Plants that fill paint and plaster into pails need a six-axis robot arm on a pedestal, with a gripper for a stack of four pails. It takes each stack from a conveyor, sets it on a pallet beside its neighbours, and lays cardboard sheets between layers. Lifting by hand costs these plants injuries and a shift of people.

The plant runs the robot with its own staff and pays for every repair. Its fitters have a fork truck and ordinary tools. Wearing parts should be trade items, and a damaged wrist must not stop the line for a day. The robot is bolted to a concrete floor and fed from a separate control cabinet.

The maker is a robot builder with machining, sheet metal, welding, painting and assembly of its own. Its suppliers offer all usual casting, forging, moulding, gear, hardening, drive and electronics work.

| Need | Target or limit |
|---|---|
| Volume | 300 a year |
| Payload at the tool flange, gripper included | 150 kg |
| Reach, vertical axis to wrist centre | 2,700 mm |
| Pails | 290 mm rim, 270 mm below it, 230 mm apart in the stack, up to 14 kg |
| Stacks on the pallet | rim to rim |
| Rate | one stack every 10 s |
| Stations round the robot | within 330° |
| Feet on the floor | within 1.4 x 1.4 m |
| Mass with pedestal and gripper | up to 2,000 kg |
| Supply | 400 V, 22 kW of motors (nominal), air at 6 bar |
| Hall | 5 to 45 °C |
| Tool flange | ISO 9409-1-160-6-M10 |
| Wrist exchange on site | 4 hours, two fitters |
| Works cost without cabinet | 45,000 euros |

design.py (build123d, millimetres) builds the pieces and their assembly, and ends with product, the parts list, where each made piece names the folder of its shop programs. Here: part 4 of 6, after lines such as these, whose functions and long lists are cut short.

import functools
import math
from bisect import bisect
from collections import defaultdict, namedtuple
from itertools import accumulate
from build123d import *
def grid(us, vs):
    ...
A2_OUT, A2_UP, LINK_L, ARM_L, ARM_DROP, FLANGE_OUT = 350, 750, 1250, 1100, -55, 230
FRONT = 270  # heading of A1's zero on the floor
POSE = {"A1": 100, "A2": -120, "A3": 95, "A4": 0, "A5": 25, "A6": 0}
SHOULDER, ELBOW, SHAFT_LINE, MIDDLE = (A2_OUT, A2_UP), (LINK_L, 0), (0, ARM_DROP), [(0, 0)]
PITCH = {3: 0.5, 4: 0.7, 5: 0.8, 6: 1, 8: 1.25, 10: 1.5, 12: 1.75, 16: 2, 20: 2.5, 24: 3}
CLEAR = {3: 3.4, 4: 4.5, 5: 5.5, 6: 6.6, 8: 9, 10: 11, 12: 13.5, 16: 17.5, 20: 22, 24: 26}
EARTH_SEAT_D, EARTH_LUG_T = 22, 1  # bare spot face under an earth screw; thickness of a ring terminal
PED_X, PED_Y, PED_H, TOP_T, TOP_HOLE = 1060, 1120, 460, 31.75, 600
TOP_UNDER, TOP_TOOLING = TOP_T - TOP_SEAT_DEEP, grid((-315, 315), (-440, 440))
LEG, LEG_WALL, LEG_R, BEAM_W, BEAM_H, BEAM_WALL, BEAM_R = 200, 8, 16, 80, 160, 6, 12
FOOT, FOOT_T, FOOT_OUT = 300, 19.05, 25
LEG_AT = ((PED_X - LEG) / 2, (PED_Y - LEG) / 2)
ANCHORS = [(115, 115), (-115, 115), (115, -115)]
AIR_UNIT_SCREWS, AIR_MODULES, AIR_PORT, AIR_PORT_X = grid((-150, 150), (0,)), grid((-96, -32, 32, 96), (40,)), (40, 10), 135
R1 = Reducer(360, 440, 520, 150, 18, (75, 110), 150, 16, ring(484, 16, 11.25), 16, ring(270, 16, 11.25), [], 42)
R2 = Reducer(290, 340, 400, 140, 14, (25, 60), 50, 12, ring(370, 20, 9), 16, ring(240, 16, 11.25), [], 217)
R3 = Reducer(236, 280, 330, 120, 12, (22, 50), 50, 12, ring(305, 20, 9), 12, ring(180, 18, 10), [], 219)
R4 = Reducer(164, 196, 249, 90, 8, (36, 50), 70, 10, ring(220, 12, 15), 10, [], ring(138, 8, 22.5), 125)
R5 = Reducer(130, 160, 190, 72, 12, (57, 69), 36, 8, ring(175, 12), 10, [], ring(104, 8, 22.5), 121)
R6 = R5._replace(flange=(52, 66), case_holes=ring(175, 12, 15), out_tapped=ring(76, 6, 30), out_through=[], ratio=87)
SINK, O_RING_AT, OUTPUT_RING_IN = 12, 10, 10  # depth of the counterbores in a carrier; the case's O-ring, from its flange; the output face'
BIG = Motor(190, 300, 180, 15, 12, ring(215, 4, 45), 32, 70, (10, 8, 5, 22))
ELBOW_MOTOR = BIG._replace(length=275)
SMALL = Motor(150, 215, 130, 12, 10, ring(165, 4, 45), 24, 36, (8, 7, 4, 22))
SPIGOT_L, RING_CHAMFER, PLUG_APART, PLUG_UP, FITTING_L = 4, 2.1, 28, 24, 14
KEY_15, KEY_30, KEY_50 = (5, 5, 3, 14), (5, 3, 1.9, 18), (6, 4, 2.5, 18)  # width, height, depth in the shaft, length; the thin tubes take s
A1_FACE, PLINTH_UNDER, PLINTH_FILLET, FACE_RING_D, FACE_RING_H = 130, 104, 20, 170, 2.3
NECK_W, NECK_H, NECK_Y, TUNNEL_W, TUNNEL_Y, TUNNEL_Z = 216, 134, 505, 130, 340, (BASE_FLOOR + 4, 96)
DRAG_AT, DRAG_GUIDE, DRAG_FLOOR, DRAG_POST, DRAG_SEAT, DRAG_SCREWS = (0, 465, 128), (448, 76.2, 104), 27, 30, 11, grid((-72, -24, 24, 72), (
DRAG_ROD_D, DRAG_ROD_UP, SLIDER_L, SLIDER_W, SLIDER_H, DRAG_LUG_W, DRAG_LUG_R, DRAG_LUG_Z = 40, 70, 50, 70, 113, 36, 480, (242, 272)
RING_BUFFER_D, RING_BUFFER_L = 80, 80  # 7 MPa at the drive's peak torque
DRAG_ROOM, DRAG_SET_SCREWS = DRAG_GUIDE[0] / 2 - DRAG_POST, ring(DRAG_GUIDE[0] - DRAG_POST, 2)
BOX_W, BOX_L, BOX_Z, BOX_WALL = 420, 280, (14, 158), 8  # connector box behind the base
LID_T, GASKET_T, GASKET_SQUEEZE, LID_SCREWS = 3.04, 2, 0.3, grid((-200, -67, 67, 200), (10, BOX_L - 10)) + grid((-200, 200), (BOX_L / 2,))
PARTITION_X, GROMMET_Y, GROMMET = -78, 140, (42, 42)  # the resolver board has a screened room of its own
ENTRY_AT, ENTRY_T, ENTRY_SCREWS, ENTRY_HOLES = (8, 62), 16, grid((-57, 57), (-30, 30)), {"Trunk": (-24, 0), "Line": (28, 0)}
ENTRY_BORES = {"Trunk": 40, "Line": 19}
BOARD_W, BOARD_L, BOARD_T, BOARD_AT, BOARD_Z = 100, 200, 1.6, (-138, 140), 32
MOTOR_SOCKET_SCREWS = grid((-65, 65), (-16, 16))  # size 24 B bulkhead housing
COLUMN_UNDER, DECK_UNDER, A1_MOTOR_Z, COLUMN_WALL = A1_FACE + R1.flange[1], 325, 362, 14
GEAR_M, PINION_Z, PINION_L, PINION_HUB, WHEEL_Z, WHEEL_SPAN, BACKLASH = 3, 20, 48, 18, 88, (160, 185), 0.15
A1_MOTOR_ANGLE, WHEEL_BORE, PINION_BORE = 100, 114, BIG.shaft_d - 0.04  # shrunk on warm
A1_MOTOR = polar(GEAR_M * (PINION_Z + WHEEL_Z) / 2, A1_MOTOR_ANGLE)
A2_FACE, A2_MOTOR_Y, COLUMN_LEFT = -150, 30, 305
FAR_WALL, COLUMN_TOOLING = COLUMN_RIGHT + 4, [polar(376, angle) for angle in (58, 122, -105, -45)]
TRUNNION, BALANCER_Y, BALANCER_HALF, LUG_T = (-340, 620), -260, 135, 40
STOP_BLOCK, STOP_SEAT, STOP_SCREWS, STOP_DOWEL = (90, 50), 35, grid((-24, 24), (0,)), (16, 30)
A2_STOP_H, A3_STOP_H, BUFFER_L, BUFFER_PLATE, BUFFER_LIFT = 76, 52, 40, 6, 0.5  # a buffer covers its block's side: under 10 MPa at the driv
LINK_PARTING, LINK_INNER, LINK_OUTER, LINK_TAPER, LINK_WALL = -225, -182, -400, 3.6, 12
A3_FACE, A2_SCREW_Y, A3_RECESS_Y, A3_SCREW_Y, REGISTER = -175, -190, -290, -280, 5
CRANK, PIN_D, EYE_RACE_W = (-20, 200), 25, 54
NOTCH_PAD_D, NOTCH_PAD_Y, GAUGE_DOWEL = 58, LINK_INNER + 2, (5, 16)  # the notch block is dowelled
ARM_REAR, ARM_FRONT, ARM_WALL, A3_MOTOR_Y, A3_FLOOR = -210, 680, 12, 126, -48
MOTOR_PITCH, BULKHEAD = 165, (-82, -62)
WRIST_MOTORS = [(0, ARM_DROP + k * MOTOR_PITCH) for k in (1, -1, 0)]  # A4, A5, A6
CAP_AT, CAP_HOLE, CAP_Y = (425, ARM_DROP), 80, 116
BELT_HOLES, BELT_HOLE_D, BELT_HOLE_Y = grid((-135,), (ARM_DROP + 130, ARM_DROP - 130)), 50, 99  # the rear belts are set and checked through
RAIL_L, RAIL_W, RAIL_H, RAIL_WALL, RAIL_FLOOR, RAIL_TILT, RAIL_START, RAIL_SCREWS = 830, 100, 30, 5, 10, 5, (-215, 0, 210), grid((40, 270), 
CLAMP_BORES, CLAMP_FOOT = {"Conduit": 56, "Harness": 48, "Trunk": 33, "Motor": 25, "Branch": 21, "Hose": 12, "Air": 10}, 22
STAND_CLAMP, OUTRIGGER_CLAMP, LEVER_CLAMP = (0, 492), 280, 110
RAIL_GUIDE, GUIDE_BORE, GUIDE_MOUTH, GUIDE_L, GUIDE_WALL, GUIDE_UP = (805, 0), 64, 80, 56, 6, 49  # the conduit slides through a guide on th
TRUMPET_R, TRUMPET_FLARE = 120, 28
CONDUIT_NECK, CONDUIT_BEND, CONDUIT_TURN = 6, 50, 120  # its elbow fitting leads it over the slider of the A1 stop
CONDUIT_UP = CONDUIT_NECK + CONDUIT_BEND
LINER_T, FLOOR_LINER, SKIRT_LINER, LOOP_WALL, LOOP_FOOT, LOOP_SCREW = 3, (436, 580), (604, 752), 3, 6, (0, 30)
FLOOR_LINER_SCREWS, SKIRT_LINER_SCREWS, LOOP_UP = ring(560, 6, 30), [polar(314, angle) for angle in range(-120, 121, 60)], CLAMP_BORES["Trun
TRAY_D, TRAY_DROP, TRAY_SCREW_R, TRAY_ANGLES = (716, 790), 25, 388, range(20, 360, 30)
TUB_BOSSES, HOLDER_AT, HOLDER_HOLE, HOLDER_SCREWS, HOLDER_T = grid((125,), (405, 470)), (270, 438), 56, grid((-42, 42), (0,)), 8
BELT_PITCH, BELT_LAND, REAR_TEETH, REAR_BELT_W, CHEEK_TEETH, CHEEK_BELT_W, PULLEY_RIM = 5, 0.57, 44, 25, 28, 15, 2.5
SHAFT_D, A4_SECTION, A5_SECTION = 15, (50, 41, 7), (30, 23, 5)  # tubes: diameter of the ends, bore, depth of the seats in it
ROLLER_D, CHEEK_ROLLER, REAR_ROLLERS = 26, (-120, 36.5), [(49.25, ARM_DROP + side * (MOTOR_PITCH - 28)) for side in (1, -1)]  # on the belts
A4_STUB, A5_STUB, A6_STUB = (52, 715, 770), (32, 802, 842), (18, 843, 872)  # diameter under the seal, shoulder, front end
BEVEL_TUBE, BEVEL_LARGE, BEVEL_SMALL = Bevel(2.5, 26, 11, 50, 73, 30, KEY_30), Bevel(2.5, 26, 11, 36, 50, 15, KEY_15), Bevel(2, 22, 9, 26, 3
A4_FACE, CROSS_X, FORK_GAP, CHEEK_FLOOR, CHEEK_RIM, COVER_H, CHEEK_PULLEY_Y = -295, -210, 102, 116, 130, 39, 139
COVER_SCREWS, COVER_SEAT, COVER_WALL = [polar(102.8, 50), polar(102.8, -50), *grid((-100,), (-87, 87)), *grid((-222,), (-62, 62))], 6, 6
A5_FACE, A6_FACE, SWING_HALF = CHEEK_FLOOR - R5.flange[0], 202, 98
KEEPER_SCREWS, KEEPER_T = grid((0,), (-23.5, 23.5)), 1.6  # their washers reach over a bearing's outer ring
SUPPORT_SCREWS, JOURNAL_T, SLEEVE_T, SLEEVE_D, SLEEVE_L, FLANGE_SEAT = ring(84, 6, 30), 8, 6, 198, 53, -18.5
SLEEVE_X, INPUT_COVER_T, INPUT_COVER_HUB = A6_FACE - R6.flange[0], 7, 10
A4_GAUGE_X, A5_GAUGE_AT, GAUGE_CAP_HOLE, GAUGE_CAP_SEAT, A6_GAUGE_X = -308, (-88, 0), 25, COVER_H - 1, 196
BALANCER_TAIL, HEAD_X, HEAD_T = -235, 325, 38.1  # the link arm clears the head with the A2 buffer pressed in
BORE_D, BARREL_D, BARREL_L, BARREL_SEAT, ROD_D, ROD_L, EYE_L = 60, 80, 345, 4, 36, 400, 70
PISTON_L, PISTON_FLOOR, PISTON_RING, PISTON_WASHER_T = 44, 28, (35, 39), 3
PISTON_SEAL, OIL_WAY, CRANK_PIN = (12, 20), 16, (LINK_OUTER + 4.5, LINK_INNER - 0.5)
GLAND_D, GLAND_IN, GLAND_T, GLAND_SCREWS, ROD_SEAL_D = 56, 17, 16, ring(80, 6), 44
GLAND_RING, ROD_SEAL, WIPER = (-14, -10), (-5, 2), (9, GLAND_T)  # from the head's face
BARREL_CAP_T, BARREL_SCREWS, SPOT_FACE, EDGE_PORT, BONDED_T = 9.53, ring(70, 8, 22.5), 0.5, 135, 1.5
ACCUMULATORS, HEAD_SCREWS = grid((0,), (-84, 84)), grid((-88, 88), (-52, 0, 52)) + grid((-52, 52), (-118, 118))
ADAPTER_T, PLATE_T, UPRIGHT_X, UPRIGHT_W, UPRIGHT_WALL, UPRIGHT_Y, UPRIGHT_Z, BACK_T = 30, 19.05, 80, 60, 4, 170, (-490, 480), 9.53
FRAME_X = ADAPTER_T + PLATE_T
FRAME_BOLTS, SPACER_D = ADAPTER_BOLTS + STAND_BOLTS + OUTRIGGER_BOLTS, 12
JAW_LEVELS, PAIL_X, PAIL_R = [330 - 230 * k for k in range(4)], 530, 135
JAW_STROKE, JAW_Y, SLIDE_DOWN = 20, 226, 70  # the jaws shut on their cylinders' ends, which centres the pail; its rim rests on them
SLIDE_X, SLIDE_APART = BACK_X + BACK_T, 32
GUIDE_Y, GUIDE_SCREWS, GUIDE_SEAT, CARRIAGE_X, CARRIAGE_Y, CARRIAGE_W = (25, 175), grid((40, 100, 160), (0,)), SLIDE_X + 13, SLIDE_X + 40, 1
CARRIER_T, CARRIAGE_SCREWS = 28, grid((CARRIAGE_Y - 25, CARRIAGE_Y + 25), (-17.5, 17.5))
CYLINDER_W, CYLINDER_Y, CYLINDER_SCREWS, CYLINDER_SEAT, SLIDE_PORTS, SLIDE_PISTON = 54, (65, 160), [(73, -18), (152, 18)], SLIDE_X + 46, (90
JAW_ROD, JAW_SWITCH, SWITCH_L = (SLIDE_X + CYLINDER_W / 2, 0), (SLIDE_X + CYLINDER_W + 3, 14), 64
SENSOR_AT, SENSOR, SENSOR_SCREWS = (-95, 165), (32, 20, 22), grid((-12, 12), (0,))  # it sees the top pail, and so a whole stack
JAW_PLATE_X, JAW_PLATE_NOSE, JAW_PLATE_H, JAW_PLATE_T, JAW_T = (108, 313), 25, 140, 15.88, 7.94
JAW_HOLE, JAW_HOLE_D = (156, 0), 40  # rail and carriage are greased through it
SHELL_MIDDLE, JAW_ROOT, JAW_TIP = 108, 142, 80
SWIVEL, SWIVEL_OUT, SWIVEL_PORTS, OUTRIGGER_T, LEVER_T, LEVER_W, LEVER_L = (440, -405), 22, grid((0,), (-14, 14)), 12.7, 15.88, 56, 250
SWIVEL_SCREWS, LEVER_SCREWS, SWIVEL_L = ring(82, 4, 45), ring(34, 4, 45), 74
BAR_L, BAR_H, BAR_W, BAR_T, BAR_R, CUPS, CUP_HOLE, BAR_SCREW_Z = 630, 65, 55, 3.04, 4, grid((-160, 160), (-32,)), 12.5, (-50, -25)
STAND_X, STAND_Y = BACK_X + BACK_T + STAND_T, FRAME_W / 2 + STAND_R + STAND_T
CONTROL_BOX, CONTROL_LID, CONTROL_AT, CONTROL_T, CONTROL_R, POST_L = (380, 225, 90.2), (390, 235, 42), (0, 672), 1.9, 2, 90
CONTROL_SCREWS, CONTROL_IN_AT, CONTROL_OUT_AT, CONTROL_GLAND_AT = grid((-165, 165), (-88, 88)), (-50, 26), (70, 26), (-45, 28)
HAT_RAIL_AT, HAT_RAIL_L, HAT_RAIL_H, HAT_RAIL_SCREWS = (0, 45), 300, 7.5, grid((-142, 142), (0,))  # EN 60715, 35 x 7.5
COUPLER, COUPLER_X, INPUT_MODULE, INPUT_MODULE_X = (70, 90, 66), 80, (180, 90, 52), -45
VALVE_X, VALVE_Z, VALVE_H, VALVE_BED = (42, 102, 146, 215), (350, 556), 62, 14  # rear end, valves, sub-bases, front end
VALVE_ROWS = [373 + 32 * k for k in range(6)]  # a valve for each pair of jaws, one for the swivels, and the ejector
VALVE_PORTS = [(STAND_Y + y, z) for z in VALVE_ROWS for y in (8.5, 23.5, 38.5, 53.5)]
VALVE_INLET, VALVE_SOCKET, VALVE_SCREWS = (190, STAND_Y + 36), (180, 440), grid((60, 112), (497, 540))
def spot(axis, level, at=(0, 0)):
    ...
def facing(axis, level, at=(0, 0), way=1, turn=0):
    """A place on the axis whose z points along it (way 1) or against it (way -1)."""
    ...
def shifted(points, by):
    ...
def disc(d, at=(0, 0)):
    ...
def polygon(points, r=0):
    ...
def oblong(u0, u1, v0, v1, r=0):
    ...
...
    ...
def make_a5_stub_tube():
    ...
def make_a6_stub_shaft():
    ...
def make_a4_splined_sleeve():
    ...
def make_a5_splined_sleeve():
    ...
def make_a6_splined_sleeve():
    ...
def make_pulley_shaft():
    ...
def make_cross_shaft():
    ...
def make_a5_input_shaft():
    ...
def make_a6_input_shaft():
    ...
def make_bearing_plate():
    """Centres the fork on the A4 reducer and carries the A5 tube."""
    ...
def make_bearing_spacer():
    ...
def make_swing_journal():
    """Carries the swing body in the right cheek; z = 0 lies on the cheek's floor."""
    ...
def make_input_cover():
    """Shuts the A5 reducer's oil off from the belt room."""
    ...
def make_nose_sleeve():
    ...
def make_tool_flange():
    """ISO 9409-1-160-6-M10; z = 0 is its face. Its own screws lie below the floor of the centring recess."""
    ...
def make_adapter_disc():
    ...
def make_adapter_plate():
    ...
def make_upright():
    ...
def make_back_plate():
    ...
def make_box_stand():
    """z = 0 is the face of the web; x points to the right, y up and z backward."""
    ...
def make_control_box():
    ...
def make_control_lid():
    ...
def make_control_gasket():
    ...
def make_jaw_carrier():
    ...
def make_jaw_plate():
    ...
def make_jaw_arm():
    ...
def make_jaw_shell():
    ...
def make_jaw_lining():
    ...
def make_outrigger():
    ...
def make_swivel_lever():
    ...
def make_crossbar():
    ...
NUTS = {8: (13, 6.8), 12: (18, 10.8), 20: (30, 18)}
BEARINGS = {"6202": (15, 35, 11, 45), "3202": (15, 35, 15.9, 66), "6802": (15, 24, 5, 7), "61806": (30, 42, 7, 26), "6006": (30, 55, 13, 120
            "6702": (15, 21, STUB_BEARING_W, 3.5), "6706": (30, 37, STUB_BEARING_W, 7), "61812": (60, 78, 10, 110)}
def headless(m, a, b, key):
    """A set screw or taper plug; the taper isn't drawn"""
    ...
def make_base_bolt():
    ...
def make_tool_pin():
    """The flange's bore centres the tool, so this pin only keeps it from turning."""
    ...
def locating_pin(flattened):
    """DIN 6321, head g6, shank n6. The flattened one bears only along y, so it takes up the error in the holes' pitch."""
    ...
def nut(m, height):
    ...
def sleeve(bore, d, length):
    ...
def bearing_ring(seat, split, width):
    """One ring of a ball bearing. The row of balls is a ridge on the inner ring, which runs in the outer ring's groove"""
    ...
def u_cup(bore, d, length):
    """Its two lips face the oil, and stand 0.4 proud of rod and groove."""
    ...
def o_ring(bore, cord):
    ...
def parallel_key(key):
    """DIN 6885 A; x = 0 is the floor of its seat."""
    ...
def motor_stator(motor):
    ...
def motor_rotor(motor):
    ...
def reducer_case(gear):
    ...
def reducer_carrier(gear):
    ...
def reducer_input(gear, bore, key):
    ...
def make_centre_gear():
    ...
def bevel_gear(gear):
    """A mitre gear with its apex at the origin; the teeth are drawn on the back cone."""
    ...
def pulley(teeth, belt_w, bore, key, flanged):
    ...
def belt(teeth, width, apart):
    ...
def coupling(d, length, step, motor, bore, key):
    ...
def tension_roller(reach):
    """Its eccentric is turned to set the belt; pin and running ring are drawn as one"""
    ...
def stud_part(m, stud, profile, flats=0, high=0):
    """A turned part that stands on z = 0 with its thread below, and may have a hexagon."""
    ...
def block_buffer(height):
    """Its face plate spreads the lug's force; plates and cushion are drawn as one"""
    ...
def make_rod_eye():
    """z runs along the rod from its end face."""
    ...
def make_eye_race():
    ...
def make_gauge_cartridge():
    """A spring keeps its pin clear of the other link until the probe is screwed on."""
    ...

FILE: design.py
def cover_cap(hole, d, high, wall):
    """Its bead snaps behind the wall."""
    with BuildPart() as cap:
        turned([(0, 0), (hole - 3, 0), (hole - 3, -wall - 4), (hole - 1, -wall - 4), (hole + 1.2, -wall - 0.6), (hole + 1.2, -wall), (hole, -wall), (hole, 0), (d, 0), (d - 2, 0.6 * high), (hole, high), (0, high)])
    return cap.part


def make_jaw_plug():
    """A cup whose bead snaps behind the plate."""
    d, t = JAW_HOLE_D, JAW_PLATE_T + 0.2
    with BuildPart() as plug:
        turned([(0, -t - 1.5), (d - 3, -t - 1.5), (d - 3, 1.5), (d + 4, 1.5), (d + 6, 0), (d, 0), (d, -t), (d + 1.2, -t), (d + 1.2, -t - 0.6), (d - 1, -t - 3), (0, -t - 3)])
    return plug.part


def make_air_unit():
    """Shut-off valve, filter regulator, soft start and pressure switch on a wall bracket; y points away from the wall."""
    with BuildPart() as unit:
        pad("y", centred(330, 40, 4), 0, 4)
        pierced("y", AIR_UNIT_SCREWS, CLEAR[6], 0, 4)
        pad("z", [centred(60, 72, 8, at) for at in AIR_MODULES], -30, 50)
        pierced("z", AIR_MODULES[2:], 20, 50, 38)
        pad("x", disc(36, AIR_PORT), -AIR_PORT_X, AIR_PORT_X)
        add([spun("z", [(0, -130), (46, -130, 14), (50, -30), (0, -30)], at) for at in AIR_MODULES[1:3]])  # bowls
        pad("y", disc(44, (AIR_MODULES[2][0], 10)), 76, 94)  # gauge
    return unit.part


def guide_section(gap=0):
    half = [(0, 11.5 + gap), (9, 11.5 + gap), (12, 8.3 + gap), (14, 8.3 + gap), (17, 11.5 + gap), (22 + gap, 11.5 + gap)]
    return polygon([(SLIDE_X + x, -z) for x, z in half] + [(SLIDE_X + x, z) for x, z in half[::-1]])


def make_jaw_rail():
    with BuildPart() as rail:
        pad("y", guide_section(), *GUIDE_Y)
        sunk("x", GUIDE_SCREWS, SLIDE_X, CARRIAGE_X, [(7, 0), (7, GUIDE_SEAT - SLIDE_X), (11, GUIDE_SEAT - SLIDE_X), (11, 22)])
    return rail.part


def make_jaw_carriage():
    with BuildPart() as carriage:
        pad("x", centred(78.6, CARRIAGE_W, 0, (CARRIAGE_Y, 0)), SLIDE_X + 5.5, CARRIAGE_X)
        pad("x", centred(104.6, CARRIAGE_W - 2, 2, (CARRIAGE_Y, 0)), SLIDE_X + 5.5, CARRIAGE_X - 4)  # end caps
        window("y", guide_section(0.03), *GUIDE_Y)
        pierced("x", CARRIAGE_SCREWS, 6, CARRIAGE_X, CARRIAGE_X - 9)
    return carriage.part


def make_slide_body():
    front = SLIDE_X + CYLINDER_W
    with BuildPart() as body:
        pad("y", centred(CYLINDER_W, CYLINDER_W, 3, JAW_ROD), *CYLINDER_Y)
        pad("y", centred(6, 5, 0, JAW_SWITCH), CYLINDER_Y[0], CYLINDER_Y[0] + SWITCH_L)  # switch for both ends of the stroke
        pierced("y", [JAW_ROD], 16.1, CYLINDER_Y[1], SLIDE_PISTON)
        pierced("y", [JAW_ROD], 40, SLIDE_PISTON, SLIDE_PISTON - JAW_STROKE - 20)
        pierced("x", CYLINDER_SCREWS, CLEAR[6], SLIDE_X, front)
        pierced("x", CYLINDER_SCREWS, 11, CYLINDER_SEAT, front)
        pad("x", [disc(13, (y, 0)) for y in SLIDE_PORTS], front, front + FITTING_L)  # push-in fittings
    return body.part


def make_slide_rod():
    with BuildPart() as rod:
        pad("y", disc(16, JAW_ROD), SLIDE_PISTON, JAW_Y)
        pad("y", disc(39.9, JAW_ROD), SLIDE_PISTON - 20, SLIDE_PISTON)
        pierced("y", [JAW_ROD], 8, JAW_Y, JAW_Y - 17)
    return rod.part


def make_pail_sensor():
    with BuildPart() as sensor:
        pad("z", centred(*SENSOR[:2], 2), 0, SENSOR[2])
        pad("z", disc(14), SENSOR[2], SENSOR[2] + 2)  # lens
        pierced("z", SENSOR_SCREWS, CLEAR[3], 0, SENSOR[2])
    return sensor.part


def make_swivel_body():
    """z runs from its mounting face along the output."""
    with BuildPart() as body:
        pad("z", centred(80, 80, 8), -20, 0)
        turned([(0, -20), (78, -20), (78, 8 - SWIVEL_L), (60, -SWIVEL_L), (0, -SWIVEL_L)])
        add(spun("z", [(0, 0), (30.06, 0), (30.06, -23.9), (62, -23.9), (62, -60.1), (0, -60.1)]), mode=Mode.SUBTRACT)
        pierced("z", SWIVEL_SCREWS, 6, 0, -16)
        pad("z", [disc(13, at) for at in SWIVEL_PORTS], -SWIVEL_L, -SWIVEL_L - FITTING_L)
        pad("z", centred(44, 12, 2), -SWIVEL_L, -SWIVEL_L - FITTING_L)  # switch for both ends of the swing
    return body.part


def make_swivel_flange():
    with BuildPart() as flange:
        turned([(0, -60), (60, -60), (60, -24), (30, -24), (30, 4), (48, 4), (48, SWIVEL_OUT), (0, SWIVEL_OUT)])
        pierced("z", LEVER_SCREWS, 6, SWIVEL_OUT, SWIVEL_OUT - 13)
    return flange.part


def make_hat_rail():
    half = [(13.5, 0), (13.5, HAT_RAIL_H - 1), (17.5, HAT_RAIL_H - 1), (17.5, HAT_RAIL_H), (12.5, HAT_RAIL_H), (12.5, 1)]
    with BuildPart() as rail:
        pad("x", polygon(half + [(-y, z) for y, z in half[::-1]]), -HAT_RAIL_L / 2, HAT_RAIL_L / 2)
        pierced("z", HAT_RAIL_SCREWS, CLEAR[4], 0, 1)
    return rail.part


def rail_module(w, h, deep):
    """z = 0 lies on the rail, and its foot snaps behind the rail's lips. The terminals' openings aren't drawn"""
    with BuildPart() as module:
        pad("x", polygon([(-h / 2, -3), (h / 2, -3), (h / 2, deep - 14), (h / 2 - 14, deep), (14 - h / 2, deep), (-h / 2, deep - 14)], 2), -w / 2, w / 2)
        window("x", polygon([(-17.5, -3), (17.5, -3), (17, -1.1), (17.5, -1.1), (17.5, 0), (-17.5, 0), (-17.5, -1.1), (-17, -1.1)]), -w / 2, w / 2)
    return module.part


def threaded_hexagon(m, flats, height):
    with BuildPart() as piece:
        pad("z", hexagon(flats), 0, height)
        pierced("z", MIDDLE, m, 0, height)
    return piece.part


def make_valve_terminal():
    (rear, valves, bases, front), (low, high), face = VALVE_X, VALVE_Z, STAND_Y + VALVE_H
    with BuildPart() as terminal:
        pad("y", oblong(rear, front, low, high, 3), STAND_Y, STAND_Y + VALVE_BED)
        pad("y", oblong(bases, front, low, high, 3), STAND_Y, face - 3)  # sub-bases
        pad("y", [oblong(bases + 2, front, z - 15, z + 15) for z in VALVE_ROWS], STAND_Y, face)
        pad("y", [oblong(valves, bases + 2, z - 13, z + 13, 2) for z in VALVE_ROWS], STAND_Y, face - 8)  # valves
        pad("y", [disc(12, (valves + 22, z)) for z in VALVE_ROWS], face - 8, face - 2)  # their hand overrides
        pad("y", [disc(9, at) for at in grid((bases + 20, front - 20), VALVE_ROWS)], face, face + 4)  # throttles
        pad("x", [disc(13, at) for at in VALVE_PORTS], front, front + FITTING_L)
        pad("z", disc(20, VALVE_INLET), high, high + FITTING_L)
        pad("y", disc(16, VALVE_SOCKET), STAND_Y, STAND_Y - FITTING_L)
        pierced("y", VALVE_SCREWS, 6, STAND_Y, STAND_Y + 12.5)
    return terminal.part


def make_valve_solenoid():
    rear, valves = VALVE_X[:2]
    with BuildPart() as solenoid:
        pad("x", centred(26, 28, 4, (STAND_Y + VALVE_BED + 13, 0)), rear + 6, valves)
        pad("x", disc(16, (STAND_Y + VALVE_BED + 13, 0)), rear, rear + 6)  # knurled nut
    return solenoid.part


def make_conduit_guide():
    """x runs along the conduit; both mouths are belled."""
    with BuildPart() as guide:
        with BuildSketch(Plane.XY.offset(GUIDE_UP)):
            with BuildLine():
                wall = ThreePointArc((-GUIDE_L / 2, (GUIDE_MOUTH + GUIDE_WALL) / 2), (0, (GUIDE_BORE + GUIDE_WALL) / 2), (GUIDE_L / 2, (GUIDE_MOUTH + GUIDE_WALL) / 2))
            SlotArc(wall.edge(), GUIDE_WALL)
        revolve(axis=Axis((0, 0, GUIDE_UP), (1, 0, 0)))
        turned([(0, -10), (8, -10), (8, 0), (30, 0), (30, 13), (0, 13)])
    return guide.part


def clamp(bore):
    """x runs along the cable."""
    centre, half = (0, clamp_height(bore)), bore / 4 + 6
    with BuildPart() as piece:
        turned([(0, -10), (8, -10), (8, 0), (1.8 * half, 0), (1.8 * half, CLAMP_FOOT + 2), (0, CLAMP_FOOT + 2)])
        pad("x", disc(1.2 * bore + 8, centre), -half, half)
        pad("x", centred(1.4 * bore + 14, 0.2 * bore + 5, 2, centre), -half / 2, half / 2)  # hinge and latch
        pierced("x", [centre], bore, -half, half)
    return piece.part


def make_trumpet_clamp():
    """The conduit comes in through a bell, which keeps it from kinking where the wrist pulls it aside"""
    bore = CLAMP_BORES["Conduit"]
    start = (2 - (bore / 4 + 6), (bore + GUIDE_WALL) / 2 + 0.5)
    with BuildPart() as piece:
        add(clamp(bore))
        with BuildSketch(Plane.XY.offset(clamp_height(bore))):
            with BuildLine():
                wall = JernArc(start, (-1, 0), TRUMPET_R, -TRUMPET_FLARE)
            SlotArc(wall.edge(), GUIDE_WALL)
        revolve(axis=Axis((0, 0, clamp_height(bore)), (1, 0, 0)))
    return piece.part


def make_loop_clamp():
    """x runs along the cable bundle."""
    with BuildPart() as piece:
        pad("x", [disc(2 * LOOP_UP, (0, LOOP_UP)), oblong(-12, LOOP_SCREW[1] + 12, 0, LOOP_FOOT)], -12, 12)
        pierced("x", [(0, LOOP_UP)], CLAMP_BORES["Trunk"], -12, 12)
        pierced("z", [LOOP_SCREW], CLEAR[8], 0, LOOP_FOOT)
    return piece.part


def make_conduit_holder():
    with BuildPart() as holder:
        pad("z", outline([(*HOLDER_SCREWS[0], 12), (0, -1, 36), (*HOLDER_SCREWS[1], 12), (0, 1, 36)]), 0, HOLDER_T)
        pad("z", disc(62), HOLDER_T, 36)
        pierced("z", MIDDLE, CLAMP_BORES["Harness"], 0, 36)
        pierced("z", HOLDER_SCREWS, CLEAR[6], 0, HOLDER_T)
    return holder.part


def make_cable_entry():
    """Its inserts seal each cable; a bundle's are drawn as one hole"""
    with BuildPart() as entry:
        pad("z", centred(126, 72, 5), 0, ENTRY_T)
        pierced("z", ENTRY_SCREWS, CLEAR[4], 0, ENTRY_T)
        for title, at in ENTRY_HOLES.items():
            pierced("z", [at], ENTRY_BORES[title], 0, ENTRY_T)
    return entry.part


def make_screen_grommet():
    with BuildPart() as grommet:
        pad("x", centred(*GROMMET), -8, 8)
        for side in (-1, 1):  # lips
            pad("x", centred(GROMMET[0] + 8, GROMMET[1] + 4, 0, (0, -2)), side * 4.1, side * 8)
        pierced("x", MIDDLE, CLAMP_BORES["Branch"], -8, 8)
    return grommet.part


def make_line_gland():
    with BuildPart() as gland:
        add(stud_part(24, 14, [(28, 0), (28, 20), (22, 26)], 30, 6))
        pierced("z", MIDDLE, ENTRY_BORES["Line"], -14, 26)
    return gland.part


def make_conduit_gland():
    """An elbow. It grips the lines in its stud, and the conduit's end in its socket."""
    with BuildPart() as gland:
        add(stud_part(24, 14, [(30, 0), (30, 4), (44, CONDUIT_NECK)]))
        pierced("z", MIDDLE, ENTRY_BORES["Line"], -14, CONDUIT_NECK)
        revolve(Pos(0, 0, CONDUIT_NECK) * (disc(40) - disc(32)), Axis((CONDUIT_BEND, 0, CONDUIT_NECK), (0, 1, 0)), 90)
        add(Pos(CONDUIT_BEND, 0, CONDUIT_UP) * spun("x", [(32, 0), (44, 0), (66, 6), (66, 28), (62, 30), (CLAMP_BORES["Conduit"], 30), (CLAMP_BORES["Conduit"], 10), (32, 10)]))
    return gland.part


def clamp_height(bore):
    return CLAMP_FOOT + bore / 2


def make_motor_socket():
    with BuildPart() as socket:
        pad("z", centred(140, 43, 4), 0, 5)
        pad("z", centred(118, 40, 5), 5, 28)
        window("z", centred(108, 32, 3), 16, 28)
        pad("z", centred(110, 34, 7), -14, 0)  # frame with six contact modules
        pierced("z", MOTOR_SOCKET_SCREWS, CLEAR[4], 0, 5)
    return socket.part


# ---------------------------------------------------------------- list of pieces
ORANGE, BLACK, IRON, CAST, PLATE, STEEL, ALLOY = "#e2571e paint", "black paint", "ductile iron", "aluminium A356", "aluminium 6061-T6", "mild steel S235", "alloy steel 42CrMo4"
MAKERS, PIECES = {}, {}


def made(material, finish, *functions):
    for function in functions:
        folder = function.__name__[5:]
        name = folder.replace("_", " ").capitalize()
        MAKERS[name], PIECES[name] = function, {"folder": folder, "material": material, "finish": finish}


def bought(name, sold_as, finish, grams, function, *sizes, material="steel", **more):
    MAKERS[name] = functools.partial(function, *sizes)
    PIECES[name] = {"bought": sold_as, "finish": finish, **({"material": material, "grams": grams} if grams else {}), **more}


def threads(axis, points, m, a, b, male=False, pitch=None):
    return [{"male": male, "d": m, "pitch": pitch or PITCH[m], "from": list(spot(axis, a, at)), "to": list(spot(axis, b, at))} for at in points]


def stud(m, length, pitch=None):
    return threads("z", MIDDLE, m, 0, -length, True, pitch)


made(IRON, ORANGE, make_base, make_column, make_link_arm)
made(CAST, ORANGE, make_forearm, make_wrist_housing, make_wrist_fork, make_swing_body, make_cheek_cover)
made(CAST, BLACK, make_balancer_housing, make_connector_box)
made(STEEL, BLACK, make_leg, make_front_beam, make_side_beam, make_foot_plate, make_top_plate)
made(STEEL, "zinc steel", make_fork_pocket, make_pocket_plate, make_notch_block)
made(STEEL, ORANGE, make_stop_block, make_tall_stop_block, make_nose_sleeve)
made("structural steel S355", ORANGE, make_stop_guide, make_stop_slider)
made(STEEL, "blackened steel", make_pin_keeper, make_barrel_cap)
made("steel DC01", BLACK, make_band_half, make_box_lid)
made("structural steel S355", BLACK, make_balancer_head, make_balancer_barrel)
made("case-hardening steel 16MnCr5", "steel", make_pinion)
made(ALLOY, "steel", make_trunnion_pin, make_crank_pin, make_a3_input_shaft, make_a6_drive_shaft, make_pulley_shaft, make_cross_shaft, make_a5_input_shaft, make_a6_input_shaft,
     make_a4_drive_tube, make_a5_drive_tube, make_swing_journal, make_stop_rod,
     make_a4_stub_tube, make_a5_stub_tube, make_a6_stub_shaft, make_a4_splined_sleeve, make_a5_splined_sleeve, make_a6_splined_sleeve)
made(ALLOY, "chrome", make_piston_rod)
made(ALLOY, "blackened steel", make_tool_flange)
made("cast iron", "cast iron", make_piston, make_rod_gland)
made(PLATE, "aluminium", make_bearing_plate, make_bearing_spacer, make_adapter_disc, make_adapter_plate, make_jaw_plate, make_outrigger, make_swivel_lever, make_guide_arm,
     make_input_cover, make_jaw_carrier)
made(PLATE, BLACK, make_back_plate)
made("aluminium 6063-T6", BLACK, make_upright)
made("aluminium 6063-T6", "aluminium", make_hose_rail)
made("aluminium 5052-H32", "aluminium", make_crossbar, make_rating_plate, make_box_stand)
made("aluminium 5052-H32", "#d9d6c8 paint", make_control_box)
made("aluminium 5052-H32", "dark grey paint", make_control_lid)
made("stainless steel 304", BLACK, make_jaw_arm)
made("stainless steel 304", "stainless steel", make_jaw_shell)
made("rubber NBR", "black rubber", make_jaw_lining, make_lid_gasket, make_control_gasket, make_stop_pad)
made("acetal (POM)", "black plastic", make_floor_liner, make_skirt_liner, make_loop_tray)
made("FR4", "green", make_resolver_board)

for title, motor, kilowatts, stall, grams in (("Main", BIG, 4.9, 27, 24000), ("Elbow", ELBOW_MOTOR, 4.3, 22, 21500), ("Wrist", SMALL, 2.7, 12, 13000)):
    sold_as = f"AC servo motor {kilowatts} kW at 3000 rpm, {stall} N m at standstill, 4500 rpm at most, 600 V, with resolver and 24 V holding brake" + ", oil-tight shaft seal" * (motor is BIG)
    bought(f"{title} motor", sold_as, BLACK, 0.75 * grams, motor_stator, motor)
    bought(f"{title} rotor", sold_as, "steel", 0.25 * grams, motor_rotor, motor)
for title, gear, rating, grams, bore, key in (("A1", R1, "hollow 4900", 120000, 0, None), ("A2", R2, "7000", 86000, BIG.shaft_d, BIG.key), ("A3", R3, "3700", 48000, BIG.shaft_d, BIG.key),
                                              ("A4", R4, "hollow 1100", 17000, 50, KEY_50), ("A5", R5, "900", 9300, 15, KEY_15), ("A6", R6, "900", 9300, 15, KEY_15)):
    sold_as = f"cycloidal reducer {rating} N m, ratio {gear.ratio}, with main bearings and output seal" + ", mastering notch to order" * (gear is R4)
    bought(f"{title} reducer case", sold_as, ORANGE, 0.4 * grams, reducer_case, gear)
    bought(f"{title} reducer carrier", sold_as, "steel", 0.56 * grams, reducer_carrier, gear, threads=threads("z", gear.out_tapped, gear.out_m, 0, 2.2 * gear.out_m))
    bought(f"{title} reducer input", sold_as, "steel", (0.08 if gear is R1 else 0.02) * grams, *((reducer_input, gear, bore, key) if key else (make_centre_gear,)))
    if gear not in (R5, R6):
        bought(f"{title} sealing ring", f"ORING {gear.case_d - 5}x3", "black rubber", None, o_ring, gear.case_d - 5, 3)
    if gear.out_through:
        bought(f"{title} output ring", f"ORING {gear.out_d - OUTPUT_RING_IN}x2", "black rubber", None, o_ring, gear.out_d - OUTPUT_RING_IN, 2)
bought("Carrier cap", f"rubber-coated end cap {R2.bore}x8", "black rubber", 18, pin, R2.bore, 8)
bought("Case sealing ring", f"ORING {R5.case_d}x1.5", "black rubber", None, o_ring, R5.case_d, 1.5)
bought("Gland sealing ring", f"ORING {GLAND_D - 5}x3", "black rubber", None, o_ring, GLAND_D - 5, 3)
bought("Piston sealing ring", f"ORING {ROD_D}x3", "black rubber", None, o_ring, ROD_D, 3)
bought("Carrier sealing ring", f"ORING {FACE_RING_D - 6}x3", "black rubber", None, o_ring, FACE_RING_D - 6, 3)
bought("Motor sealing ring", f"ORING {BIG.spigot}x1.5", "black rubber", None, o_ring, BIG.spigot, 1.5)
for number, (bore, outside, width, grams) in BEARINGS.items():
    split, sold_as = round(bore + 0.32 * (outside - bore), 1), "double-row " * (number == "3202") + f"ball bearing {number}-2RS {bore}x{outside}x{width}"
    bought(f"Bearing {number} outer", sold_as, "steel", 0.7 * grams, bearing_ring, outside, split + 0.04, width)
    bought(f"Bearing {number} inner", sold_as, "steel", 0.3 * grams, bearing_ring, bore, split, width)
for key in (KEY_15, KEY_30, KEY_50, BIG.key):
    bought(f"Key {key[0]}x{key[1]}", f"parallel key DIN 6885 {key[0]}x{key[1]}x{key[3]}", "steel", 0.007 * key[0] * key[1] * key[3], parallel_key, key)
for bore, outside, width in ((BIG.shaft_d, 47, 7), (A4_STUB[0], 68, 8), (A5_STUB[0], 42, 7), (A6_STUB[0], 24, 4), (20, 28, 4), (SHAFT_D, 24, 5)):
    bought(f"Lip seal {bore}x{outside}", f"radial shaft seal {bore}x{outside}x{width} FKM", "black rubber", outside * width / 20, sleeve, bore, outside, width, material="rubber FKM")
# Each belt has one flanged and one plain pulley, so that it slides on sideways. The hubs' set screws aren't drawn
for bore, key, grams, metal in ((15, KEY_15, 780, "steel"), (30, KEY_30, 220, "aluminium"), (50, KEY_50, 120, "aluminium")):
    bought(f"Rear pulley {bore}", f"timing pulley 5M, {REAR_TEETH} teeth, 25 mm belt, bore {bore}, keyway {key[0]} wide", metal, grams, pulley, REAR_TEETH, REAR_BELT_W, bore, key, bore == 15, material=metal)
for title, flanged in (("Cheek", True), ("Plain cheek", False)):
    bought(f"{title} pulley", f"timing pulley 5M, {CHEEK_TEETH} teeth, 15 mm belt, bore 15, keyway" + ", flanges" * flanged, "steel", 190, pulley, CHEEK_TEETH, CHEEK_BELT_W, 15, KEY_15, flanged)

for title, reach in (("Cheek", 39), ("A4", 31), ("A5", 63)):
    bought(f"{title} roller", f"eccentric tension roller {ROLLER_D}x28, {reach} high, M8", "steel", 70 + reach, tension_roller, reach, threads=stud(8, 14))
bought("Rear belt", "high-torque timing belt 550-5MGT-25, endless", "black rubber", 50, belt, REAR_TEETH, REAR_BELT_W, MOTOR_PITCH, material="rubber", flexible=True)
bought("Cheek belt", "high-torque timing belt 560-5MGT-15, endless", "black rubber", 30, belt, CHEEK_TEETH, CHEEK_BELT_W, -CROSS_X, material="rubber", flexible=True)
for title, gear, grams in (("Tube", BEVEL_TUBE, 330), ("Large", BEVEL_LARGE, 330), ("Small", BEVEL_SMALL, 100)):
    bought(f"{title} bevel gear", f"hardened mitre gear, module {gear.module}, {gear.teeth} teeth, finished to order: bore {gear.bore}, keyway {gear.key[0]} wide", "steel", grams, bevel_gear, gear)
bought("Wrist coupling", "keyed sleeve coupling 24/15 with set screws", "blackened steel", 480, coupling, 44, 54, 31, SMALL, 15, KEY_15)
bought("Elbow coupling", "keyed sleeve coupling 32/32 with set screws", "blackened steel", 750, coupling, 50, 84, 48, BIG, BIG.shaft_d, BIG.key)
bought("Base bolt", "ISO4017 M24x80", "zinc steel", None, make_base_bolt)
bought("Base washer", "ISO7089 M24", "zinc steel", None, sleeve, 25, 44, 4)
bought("Base pin", "hardened locating pin DIN 6321 B 20x25", "steel", 70, locating_pin, False)
bought("Flattened pin", "hardened locating pin DIN 6321 C 20x25", "steel", 48, locating_pin, True)
bought("Tool pin", "hardened diamond locating pin 10x20", "steel", 10, make_tool_pin)
bought("Floor anchor", "bonded anchor M20, the end above the floor", "zinc steel", 150, pin, 20, 62, threads=threads("z", MIDDLE, 20, 62, 0, True))
bought("Anchor washer", "ISO7089 M20", "zinc steel", None, sleeve, 21, 37, 3)
bought("Washer M8", "ISO7089 M8", "zinc steel", None, sleeve, 8.4, 16, 1.6)
bought("Contact washer", "toothed contact washer 8.4x18x1", "zinc steel", 2, sleeve, 8.4, 18, EARTH_LUG_T)
bought("Washer M10", "hardened washer ISO 7089 10.5x20x2, 300 HV", "zinc steel", 3.6, sleeve, 10.5, 20, 2)
bought("Small washer M10", "hardened washer ISO 7092 10.5x18x1.6, 300 HV", "zinc steel", 2.1, sleeve, 10.5, 18, 1.6)
bought("Piston washer", "hardened washer ISO 7089 21x37x3, 300 HV", "zinc steel", 17, sleeve, 21, 37, PISTON_WASHER_T)
bought("Stop dowel", "ISO2338 {}x{}".format(*STOP_DOWEL), "steel", None, pin, *STOP_DOWEL)
bought("Gauge dowel", "ISO2338 {}x{}".format(*GAUGE_DOWEL), "steel", None, pin, *GAUGE_DOWEL)
bought("Set screw M8", "ISO4026 M8x16", "blackened steel", None, headless, 8, -16, 0, 4)
bought("Keeper washer", "large washer 6.4x18x1.6", "zinc steel", 3, sleeve, 6.4, 18, KEEPER_T)
bought("Frame spacer", "spacer sleeve 12x8.4x76", "zinc steel", 34, sleeve, 8.4, SPACER_D, UPRIGHT_X - UPRIGHT_WALL)
for m in NUTS:
    bought(f"Nut M{m}", f"ISO4032 M{m}", "zinc steel", None, nut, m, NUTS[m][1])
bought("Thin nut M8", "ISO4035 M8", "zinc steel", None, nut, 8, 4)
for title, height, grams in (("Buffer", A3_STOP_H, 580), ("Tall buffer", A2_STOP_H, 850)):
    bought(title, f"polyurethane block buffer {STOP_BLOCK[0]}x{height}x{BUFFER_L}, 90 Shore A, bonded between steel plates", "black rubber", grams, block_buffer, height, material="TPU")
bought("Ring buffer", f"polyurethane ring buffer {RING_BUFFER_D}x{DRAG_ROD_D}x{RING_BUFFER_L}, 90 Shore A", "black rubber", 360, sleeve, DRAG_ROD_D - 1, RING_BUFFER_D, RING_BUFFER_L, material="TPU")
bought("Oil plug", "magnetic taper screw plug DIN 906 M16x1.5, with thread sealant", "zinc steel", 10, headless, 16, -9, -1, 8, threads=threads("z", MIDDLE, 16, -1, -9, True, 1.5))
bought("Gauge cartridge", "mastering gauge cartridge M8 with pin and cap", "zinc steel", 30, make_gauge_cartridge, threads=stud(8, 8))
bought("Grease nipple", "straight cone grease nipple with ball check, M10x1", "zinc steel", 7, stud_part, 10, 5.5, [(7, 0), (7, 5), (4.5, 7), (6.5, 8.5), (4, 11)], 11, 4, threads=stud(10, 5.5, 1))
bought("Belt cap", f"push-in cover cap for a {BELT_HOLE_D} hole", "#e2571e plastic", 10, cover_cap, BELT_HOLE_D, BELT_HOLE_D + 6, 2, ARM_WALL, material="LDPE")
bought("Gauge cap", f"push-in cover cap for a {GAUGE_CAP_HOLE} hole", "grey plastic", 3, cover_cap, GAUGE_CAP_HOLE, GAUGE_CAP_HOLE + 5, 2, COVER_WALL - 0.7, material="LDPE")
bought("Arm cap", "push-in cover cap for an 80 hole", "black plastic", 40, cover_cap, CAP_HOLE, CAP_HOLE + 22, 5, 10.2, material="LDPE")
bought("Core plug", "push-in cover cap for a 40 hole", "black plastic", 6, cover_cap, 40, 46, 2, LINK_WALL + 0.2, material="LDPE")
bought("Jaw plug", f"recessed push-in plug for a {JAW_HOLE_D} hole", "black plastic", 8, make_jaw_plug, material="LDPE")
bought("Accumulator", "nitrogen accumulator 0.95 l 400 bar, precharged to 140 bar and sealed, M20x1.5", BLACK, 3700, stud_part, 20, 14, [(32, 0), (32, 16), (66, 24), (84, 44), (84, 240), (66, 260), (22, 268), (22, 282)], 36, 12, threads=stud(20, 14, 1.5))
bought("Fill coupling", "hydraulic fill and bleed coupling with check valve and cap, 400 bar, M16x1.5", "zinc steel", 70, stud_part, 16, 12, [(20, 0), (20, 10), (16, 10), (16, 14), (20, 14), (20, 28)], 24, 8, threads=stud(16, 12, 1.5))
bought("Burst plug", "burst disc plug 390 bar, M16x1.5", "zinc steel", 45, stud_part, 16, 12, [(18, 0), (18, 11)], 24, 8, threads=stud(16, 12, 1.5))
bought("Pressure gauge", "back-entry pressure gauge 40, 0 to 400 bar, glycerine filled, M16x1.5", "stainless steel", 120, stud_part, 16, 12, [(18, 0), (18, 12), (40, 12), (40, 32), (44, 32), (44, 37), (38, 37), (38, 35)], 24, 8, threads=stud(16, 12, 1.5))
bought("Rod seal", "hydraulic U-cup seal 36x44x6, nitrile, 400 bar", "black rubber", 3, u_cup, ROD_D, ROD_SEAL_D, ROD_SEAL[1] - ROD_SEAL[0] - 1, material="rubber NBR")
bought("Rod wiper", "cased wiper 36x45x7", "black rubber", 10, sleeve, ROD_D - 1, 45, WIPER[1] - WIPER[0], material="rubber NBR")
for m, grams in ((20, 2.4), (16, 2)):
    bought(f"Bonded ring M{m}", f"bonded seal M{m}, {m + 0.7} x {m + 8} x {BONDED_T}, nitrile, 400 bar", "zinc steel", grams, sleeve, m + 0.7, m + 8, BONDED_T)
bought("Piston seal", "piston seal 60x50x8, 400 bar", "black rubber", 9, sleeve, 50, BORE_D + 1.3, PISTON_SEAL[1] - PISTON_SEAL[0], material="rubber NBR")
bought("Trunnion bush", "wrapped bronze bush ISO 3547 25x28x25", "bronze", 22, sleeve, PIN_D, 28, 25)
EYE = "heavy rod end with sealed double-row roller bearing, 66 kN dynamic, 98 kN static, pin 25, M24x2"
bought("Rod eye", EYE, "blackened steel", 1500, make_rod_eye, threads=stud(24, 34, 2))
bought("Eye race", EYE, "steel", 680, make_eye_race)
bought("Air unit", "air service unit G1/2, 10 bar", "aluminium", 2400, make_air_unit, material="aluminium")
bought("Air unit knob", "air service unit G1/2, 10 bar", "#1f78d1 plastic", 40, stud_part, 20, 12, [(44, 0), (42, 58), (36, 62)], material="ABS")
bought("Motor socket", "heavy-duty bulkhead socket, size 24 B, six modules 830 V 40 A", "aluminium", 450, make_motor_socket, material="aluminium")
bought("Panel socket", "M23 panel socket, M20x1.5", "nickel", 60, stud_part, 20, 12, [(23, 0), (23, 24)], 25, 5, material="brass", threads=stud(20, 12, 1.5))
bought("Air inlet", "bulkhead push-in fitting 10, M20x1.5", "nickel", 50, stud_part, 20, 12, [(19, 0), (19, 22)], 24, 6, material="brass", threads=stud(20, 12, 1.5))
for title, bore in CLAMP_BORES.items():
    bought(f"{title} clamp", f"hinged cable clamp {bore:g} on an M8 stud", "black plastic", 2 * bore, clamp, bore, material="PA6", threads=stud(8, 10))
bought("Loop clamp", "low hinged cable clamp 33, with a bush for an M8 screw", "black plastic", 16, make_loop_clamp, material="PA6")
bought("Tray spacer", "spacer sleeve 8x4.3x25", "zinc steel", 7, sleeve, 4.3, 8, TRAY_DROP)
bought("Conduit holder", "split flanged conduit gland", "black plastic", 90, make_conduit_holder, material="PA6")
bought("Cable entry", "split cable entry plate IP65 with gasket and strain relief", "black plastic", 130, make_cable_entry, material="PA6")
bought("Screen grommet", "conductive slide-in grommet for six cables; it earths their screens", "grey rubber", 30, make_screen_grommet, material="TPE")
bought("Conduit gland", "elbow conduit fitting 42 with strain relief and swivel thread, M24x1.5", "black plastic", 90, make_conduit_gland, material="PA6", threads=stud(24, 14, 1.5))
bought("Conduit guide", f"split sliding guide {GUIDE_BORE} with bell mouths, on an M8 stud", "black plastic", 110, make_conduit_guide, material="PA6", threads=stud(8, 10))
bought("Trumpet clamp", f"conduit clamp {CLAMP_BORES['Conduit']} with trumpet, on an M8 stud", "black plastic", 170, make_trumpet_clamp, material="PA6", threads=stud(8, 10))
bought("Line gland", "multiple cable gland M24x1.5", "black plastic", 25, make_line_gland, material="PA6", threads=stud(24, 14, 1.5))
GUIDE, SLIDE = "profile rail and carriage 25, long, 150 long, 32.7 kN, 570 N m", f"block air cylinder, bore 40, stroke {JAW_STROKE}, 6 bar, with a 24 V switch for both ends"
SWIVEL_DRIVE, CUP = "pneumatic rotary vane actuator, 180 degrees, 10 N m at 6 bar, with a 24 V switch for both ends", "vacuum cup 60 on a stem M12"
bought("Jaw rail", GUIDE, "steel", 480, make_jaw_rail)
bought("Jaw carriage", GUIDE, "steel", 690, make_jaw_carriage, threads=threads("x", CARRIAGE_SCREWS, 6, CARRIAGE_X, CARRIAGE_X - 9))
bought("Jaw cylinder", SLIDE, "aluminium", 500, make_slide_body, material="aluminium")
bought("Jaw rod", SLIDE, "steel", 170, make_slide_rod, threads=threads("y", [JAW_ROD], 8, JAW_Y, JAW_Y - 17))
bought("Pail sensor", "photoelectric sensor 24 V with background suppression, range 400", "black plastic", 25, make_pail_sensor, material="ABS")
bought("Swivel drive", SWIVEL_DRIVE, "dark grey paint", 900, make_swivel_body, material="aluminium", threads=threads("z", SWIVEL_SCREWS, 6, 0, -16))
bought("Swivel flange", SWIVEL_DRIVE, "steel", 400, make_swivel_flange, threads=threads("z", LEVER_SCREWS, 6, SWIVEL_OUT, SWIVEL_OUT - 13))
bought("Suction cup", CUP, "#2e8b47 rubber", 90, stud_part, 12, 26, [(14, 0), (14, 52), (36, 56), (44, 62), (32, 68), (60, 82), (56, 82), (24, 70)], 19, 8, material="aluminium", threads=stud(12, 26))
bought("Lid post", f"hexagon spacer M6 x {POST_L}, 10 across the flats", "aluminium", 15, threaded_hexagon, 6, 10, POST_L, material="aluminium", threads=threads("z", MIDDLE, 6, 0, POST_L))
bought("Hat rail", f"mounting rail EN 60715 35x7.5, {HAT_RAIL_L} long", "zinc steel", 110, make_hat_rail)
bought("Bus coupler", "fieldbus coupler 24 V for a 35 mm rail, with an outgoing bus port and spring terminals", "grey plastic", 220, rail_module, *COUPLER, material="PC")
bought("Input module", "module with twelve double inputs 24 V for a 35 mm rail, with side bus contacts and spring terminals", "grey plastic", 330, rail_module, *INPUT_MODULE, material="PC")
bought("Bus socket", "M12 panel socket, 4 pins, M16x1.5", "nickel", 22, stud_part, 16, 9, [(15, 0), (15, FITTING_L)], 20, 4, material="brass", threads=stud(16, 9, 1.5))
for m in (16, 24):
    bought(f"Lock nut M{m}", f"gland lock nut M{m}x1.5", "nickel", m / 3, threaded_hexagon, m, m + 4, 4, material="brass", threads=threads("z", MIDDLE, m, 0, 4, pitch=1.5))
TERMINAL = "valve terminal 24 V, five 5/2 valves with check valves, and an ejector with vacuum switch"
bought("Valve terminal", TERMINAL, "#9aa8b8 paint", 2900, make_valve_terminal, material="aluminium", threads=threads("y", VALVE_SCREWS, 6, STAND_Y, STAND_Y + 12.5))
bought("Valve solenoid", TERMINAL, "#1e2a4a plastic", 90, make_valve_solenoid, material="PA6")


# ---------------------------------------------------------------- frames of the links and shafts
def point(frame, *at):
    return [round(v, 3) for v in (frame * Pos(*at or (0, 0, 0))).position]


def heading(frame, *way):
    return [round(v, 6) for v in (frame * Pos(*way or (0, 0, 1))).position - frame.position]


def along(frame, z, turn=0):
    return frame * Pos(0, 0, z) * Rot(0, 0, turn)


def spots(frame, axis, level, points, way=1):
    return [frame * facing(axis, level, at, way) for at in points]


def key_at(frame, z, d=SHAFT_D, key=KEY_15):
    return frame * Pos(d / 2 - key[2], 0, z)


BASE = Pos(0, 0, PED_H)
COLUMN = BASE * Rot(0, 0, FRONT - POSE["A1"])
LINK = COLUMN * Pos(A2_OUT, 0, A2_UP) * Rot(0, POSE["A2"], 0)
ARM = LINK * Pos(LINK_L, 0, 0) * Rot(0, POSE["A3"], 0)
WRIST = ARM * Pos(ARM_L, 0, ARM_DROP)
SWING = WRIST * Rot(0, POSE["A5"], 0)
TOOL = SWING * Pos(FLANGE_OUT, 0, 0)

LEGS = [Pos(sx * LEG_AT[0], sy * LEG_AT[1], 0) * Rot(0, 0, 90 * k) for k, (sx, sy) in enumerate(((1, 1), (-1, 1), (-1, -1), (1, -1)))]
FEET = [leg * Pos(FOOT_OUT, FOOT_OUT, 0) for leg in LEGS]
ANCHOR_PLACES = [foot * Pos(*at, 0) for foot in FEET for at in ANCHORS]
FRONT_BEAMS, SIDE_BEAMS = [[Rot(0, 0, turn + k) * Pos(0, size / 2 - LEG_R - BEAM_W / 2, PED_H - TOP_UNDER - BEAM_H / 2) for k in (0, 180)] for turn, size in ((0, PED_Y), (90, PED_X))]
AIR_UNIT = SIDE_BEAMS[0] * Pos(0, BEAM_W / 2, 0)
BOX = BASE * Pos(0, NECK_Y, 0)
BOARD = BOX * Pos(*BOARD_AT, BOARD_Z)
ENTRY, PARTITION = BOX * facing("y", BOX_WALL, ENTRY_AT), BOX * Pos(PARTITION_X, GROMMET_Y, BOX_Z[1] - GROMMET[1] / 2)
LID, DRAG = along(BOX, BOX_Z[1] + GASKET_T - GASKET_SQUEEZE), BASE * Pos(*DRAG_AT)
DRAG_TRAVEL = DRAG_ROOM - RING_BUFFER_L - SLIDER_L / 2
GEAR_1, GEAR_2, GEAR_3 = along(COLUMN, A1_FACE), COLUMN * facing("y", A2_FACE, SHOULDER), ARM * facing("y", A3_FACE)
GEAR_4, GEAR_5, GEAR_6 = WRIST * facing("x", A4_FACE, way=-1), WRIST * facing("y", A5_FACE), SWING * facing("x", A6_FACE, way=-1)
MOTOR_1, MOTOR_2, MOTOR_3 = COLUMN * facing("z", A1_MOTOR_Z, A1_MOTOR, -1), COLUMN * facing("y", A2_MOTOR_Y, SHOULDER, -1, -90), ARM * facing("y", A3_MOTOR_Y, way=-1, turn=180)
MOTOR_4, MOTOR_5, MOTOR_6 = spots(ARM, "x", ARM_REAR, WRIST_MOTORS)
ROTOR_1 = COLUMN * facing("z", A1_MOTOR_Z, A1_MOTOR, -1, 180 / PINION_Z - A1_MOTOR_ANGLE)
LINE_3 = ARM * facing("y", 0)
LINE_4, LINE_5, LINE = spots(ARM, "x", 0, WRIST_MOTORS)
CROSS_5, CROSS_6 = [WRIST * facing("y", 0, (CROSS_X, 0), way, 90) for way in (1, -1)]
INPUT_5, CENTRE_6, INPUT_6 = WRIST * facing("y", 0), WRIST * facing("y", 0, way=-1, turn=90), SWING * facing("x", 0, turn=-POSE["A5"])
KEEPERS = [place for y, x in ((CHEEK_FLOOR, CROSS_X), (-CHEEK_FLOOR, CROSS_X), (-CHEEK_FLOOR - JOURNAL_T, 0)) for place in spots(WRIST, "y", y, shifted(KEEPER_SCREWS, (x, 0)), math.copysign(1, y))]
HOUSING, NOSE, FLANGE = along(LINE, ARM_FRONT), SWING * facing("x", SLEEVE_X), TOOL * facing("x", 0)
COVERS = [WRIST * facing("y", side * CHEEK_RIM, way=side) for side in (1, -1)]
A2_STOP = COLUMN * Location(A2_STOP_SEAT)
A2_BUFFERS, A3_BUFFERS = [[block * facing("y", side * STOP_BLOCK[1] / 2, (0, height / 2 + BUFFER_LIFT), side) for block, side in zip(blocks, (1, -1))]
                          for blocks, height in (([A2_STOP] * 2, A2_STOP_H), ([ARM * Location(stop) for stop in A3_STOPS], A3_STOP_H))]
CRANK_AT = (COLUMN.inverse() * LINK * Pos(CRANK[0], 0, CRANK[1])).position - Vector(TRUNNION[0], 0, TRUNNION[1])
BALANCER = COLUMN * Pos(TRUNNION[0], BALANCER_Y, TRUNNION[1]) * Rot(0, -math.degrees(math.atan2(CRANK_AT.Z, CRANK_AT.X)), 0)
HEAD, ROD = BALANCER * facing("x", HEAD_X), BALANCER * facing("x", CRANK_AT.length - EYE_L - ROD_L)
GLAND, BARREL_END, PISTON = along(HEAD, HEAD_T), HEAD * facing("z", -BARREL_L, way=-1), along(ROD, -PISTON_FLOOR)
HEAD_PORTS = [HEAD * facing("y", side * EDGE_PORT, (0, OIL_WAY), side) for side in (1, -1)] + spots(GLAND, "z", -SPOT_FACE, ACCUMULATORS[:1])
PIN_KEEPERS = [COLUMN * facing("y", BALANCER_Y + side * (BALANCER_HALF + LUG_T), TRUNNION, side) for side in (1, -1)] + [LINK * facing("y", y, CRANK, side) for y, side in ((LINK_OUTER + 4, -1), (LINK_INNER, 1))]
JAWS = [f"{side} jaw {k + 1}" for k in range(len(JAW_LEVELS)) for side in ("left", "right")]
GUIDES, SLIDES = [[TOOL * Pos(0, 0, level - SLIDE_DOWN + up) * Rot(turn, 0, 0) for level in JAW_LEVELS for turn in (0, 180)] for up in (SLIDE_APART, -SLIDE_APART)]
JAW_PLATES = [TOOL * Pos(0, y, level - SLIDE_DOWN) for level in JAW_LEVELS for y in (0, -2 * JAW_Y - JAW_PLATE_T)]
PAIL_SENSOR, CONTROL = FLANGE * Pos(*SENSOR_AT, SLIDE_X), FLANGE * Pos(*CONTROL_AT, STAND_X)
HAT_RAIL, CONTROL_FRONT = CONTROL * Pos(*HAT_RAIL_AT, CONTROL_T), CONTROL * facing("z", POST_L + 2 * CONTROL_T, way=-1)
BUS_COUPLER, INPUTS_BLOCK = spots(HAT_RAIL, "z", HAT_RAIL_H, grid((COUPLER_X, INPUT_MODULE_X), (0,)))
CONTROL_IN = CONTROL * facing("x", CONTROL_BOX[0] / 2, CONTROL_IN_AT)
CONTROL_OUT, CONTROL_GLAND = spots(CONTROL, "y", -CONTROL_BOX[1] / 2, [CONTROL_OUT_AT, CONTROL_GLAND_AT], -1)
CONDUIT_GUIDES = [Location(RAIL) * facing(GUIDE_ARM_SEAT, 0, turn=90), facing(RAIL, RAIL_FLOOR, RAIL_GUIDE, turn=25)]  # on the forearm
TRUMPET = TOOL * facing("y", STAND_Y, STAND_CLAMP, turn=-45)
JAW_ARMS = [TOOL * Pos(0, 0, level + JAW_T / 2) * Rot(turn, 0, 0) * Pos(0, 0, -JAW_T / 2) for level in JAW_LEVELS for turn in (0, 180)]
SHELLS = [TOOL * Pos(PAIL_X, side * JAW_STROKE, level + JAW_T) * Rot(0, 0, SHELL_MIDDLE * side) for level in JAW_LEVELS for side in (1, -1)]
BARS = ["left crossbar", "right crossbar"]
SWIVELS = spots(TOOL, "x", FRAME_X, [(side * SWIVEL[0], SWIVEL[1]) for side in (1, -1)], -1)
LEVERS = [TOOL * Pos(FRAME_X - SWIVEL_OUT - LEVER_T / 2, side * SWIVEL[0], SWIVEL[1]) * Rot(0, 0, 90 - 90 * side) for side in (1, -1)]
CROSSBARS = [lever * Pos(0, LEVER_W / 2 + BAR_T, LEVER_L) for lever in LEVERS]
HOLDER = COLUMN * facing("y", FAR_WALL, HOLDER_AT, -1)
OIL_PLUGS = [("column", COLUMN, [A2_FILLER]), ("forearm", ARM, [A3_FILLER, A3_DRAIN]), ("forearm", HOUSING, HOUSING_PLUGS), ("fork", WRIST, FORK_PLUGS), ("swing", SWING, SWING_PLUGS + NOSE_PLUGS)]
GAUGES = [("column", COLUMN, [A1_GAUGE, A2_GAUGE]), ("forearm", ARM, [A3_GAUGE]), ("fork", WRIST, [A4_GAUGE]), ("swing", NOSE, [A6_GAUGE])]
EARTHS = {name: [frame * Location(seat) for seat in seats] for name, frame, seats in (
    ("pedestal", BASE, PEDESTAL_EARTHS), ("base", BASE, BASE_EARTHS), ("column", COLUMN, COLUMN_EARTHS), ("link arm", LINK, LINK_EARTHS), ("forearm", ARM, ARM_EARTHS))}
SKIRT_HOLDS, FLOOR_HOLDS = [[frame * facing(seat, LINER_T) for seat in seats] for frame, seats in ((COLUMN, SKIRT_CLAMPS), (BASE, FLOOR_CLAMPS))]
CLAMPS = {  # body and place of each
    "Trunk": [("column", COLUMN * Location(TUB_CLAMPS[0]))],
    "Motor": [("column", COLUMN * Location(TUB_CLAMPS[1]))],
    "Harness": [("link arm", LINK * Location(seat)) for seat in INNER_CLAMPS[::-1]] + [("forearm", ARM * Location(ARM_CLAMP))],
    "Branch": [("forearm", ARM * Location(WRIST_CLAMP))],
    "Air": [("pedestal", BASE * Location(seat)) for seat in AIR_CLAMPS],
    "Conduit": [("column", COLUMN * Location(seat)) for seat in RING_CLAMPS] + [("link arm", LINK * Location(seat)) for seat in LINK_CLAMPS],
    "Hose": [("flange", TOOL * facing("x", FRAME_X - OUTRIGGER_T, (side * OUTRIGGER_CLAMP, SWIVEL[1]), -1, 90 - 90 * side)) for side in (1, -1)]
            + [(bar, TOOL * facing("x", FRAME_X - SWIVEL_OUT - LEVER_T, (side * SWIVEL[0], SWIVEL[1] + LEVER_CLAMP), -1, -90)) for bar, side in zip(BARS, (1, -1))],
}

# ---------------------------------------------------------------- bookkeeping of the assembly
CONDUIT_START = COLUMN * Location(CONDUIT_GLAND) * Rot(0, 0, CONDUIT_TURN)
UP, DOWN, SIDEWAYS = (0, 0, 1), (0, 0, -1), (1, 0, 0)
COPIES, PLACES, BODIES, JOINS, BENCHES = defaultdict(list), {}, defaultdict(list), [], [{"steps": []}]

shape = functools.cache(lambda name: MAKERS[name]())


def on(body, name):
    """The last copy of a piece that has been given to a body."""
    return next(copy for copy in reversed(COPIES[name]) if copy in BODIES[body])
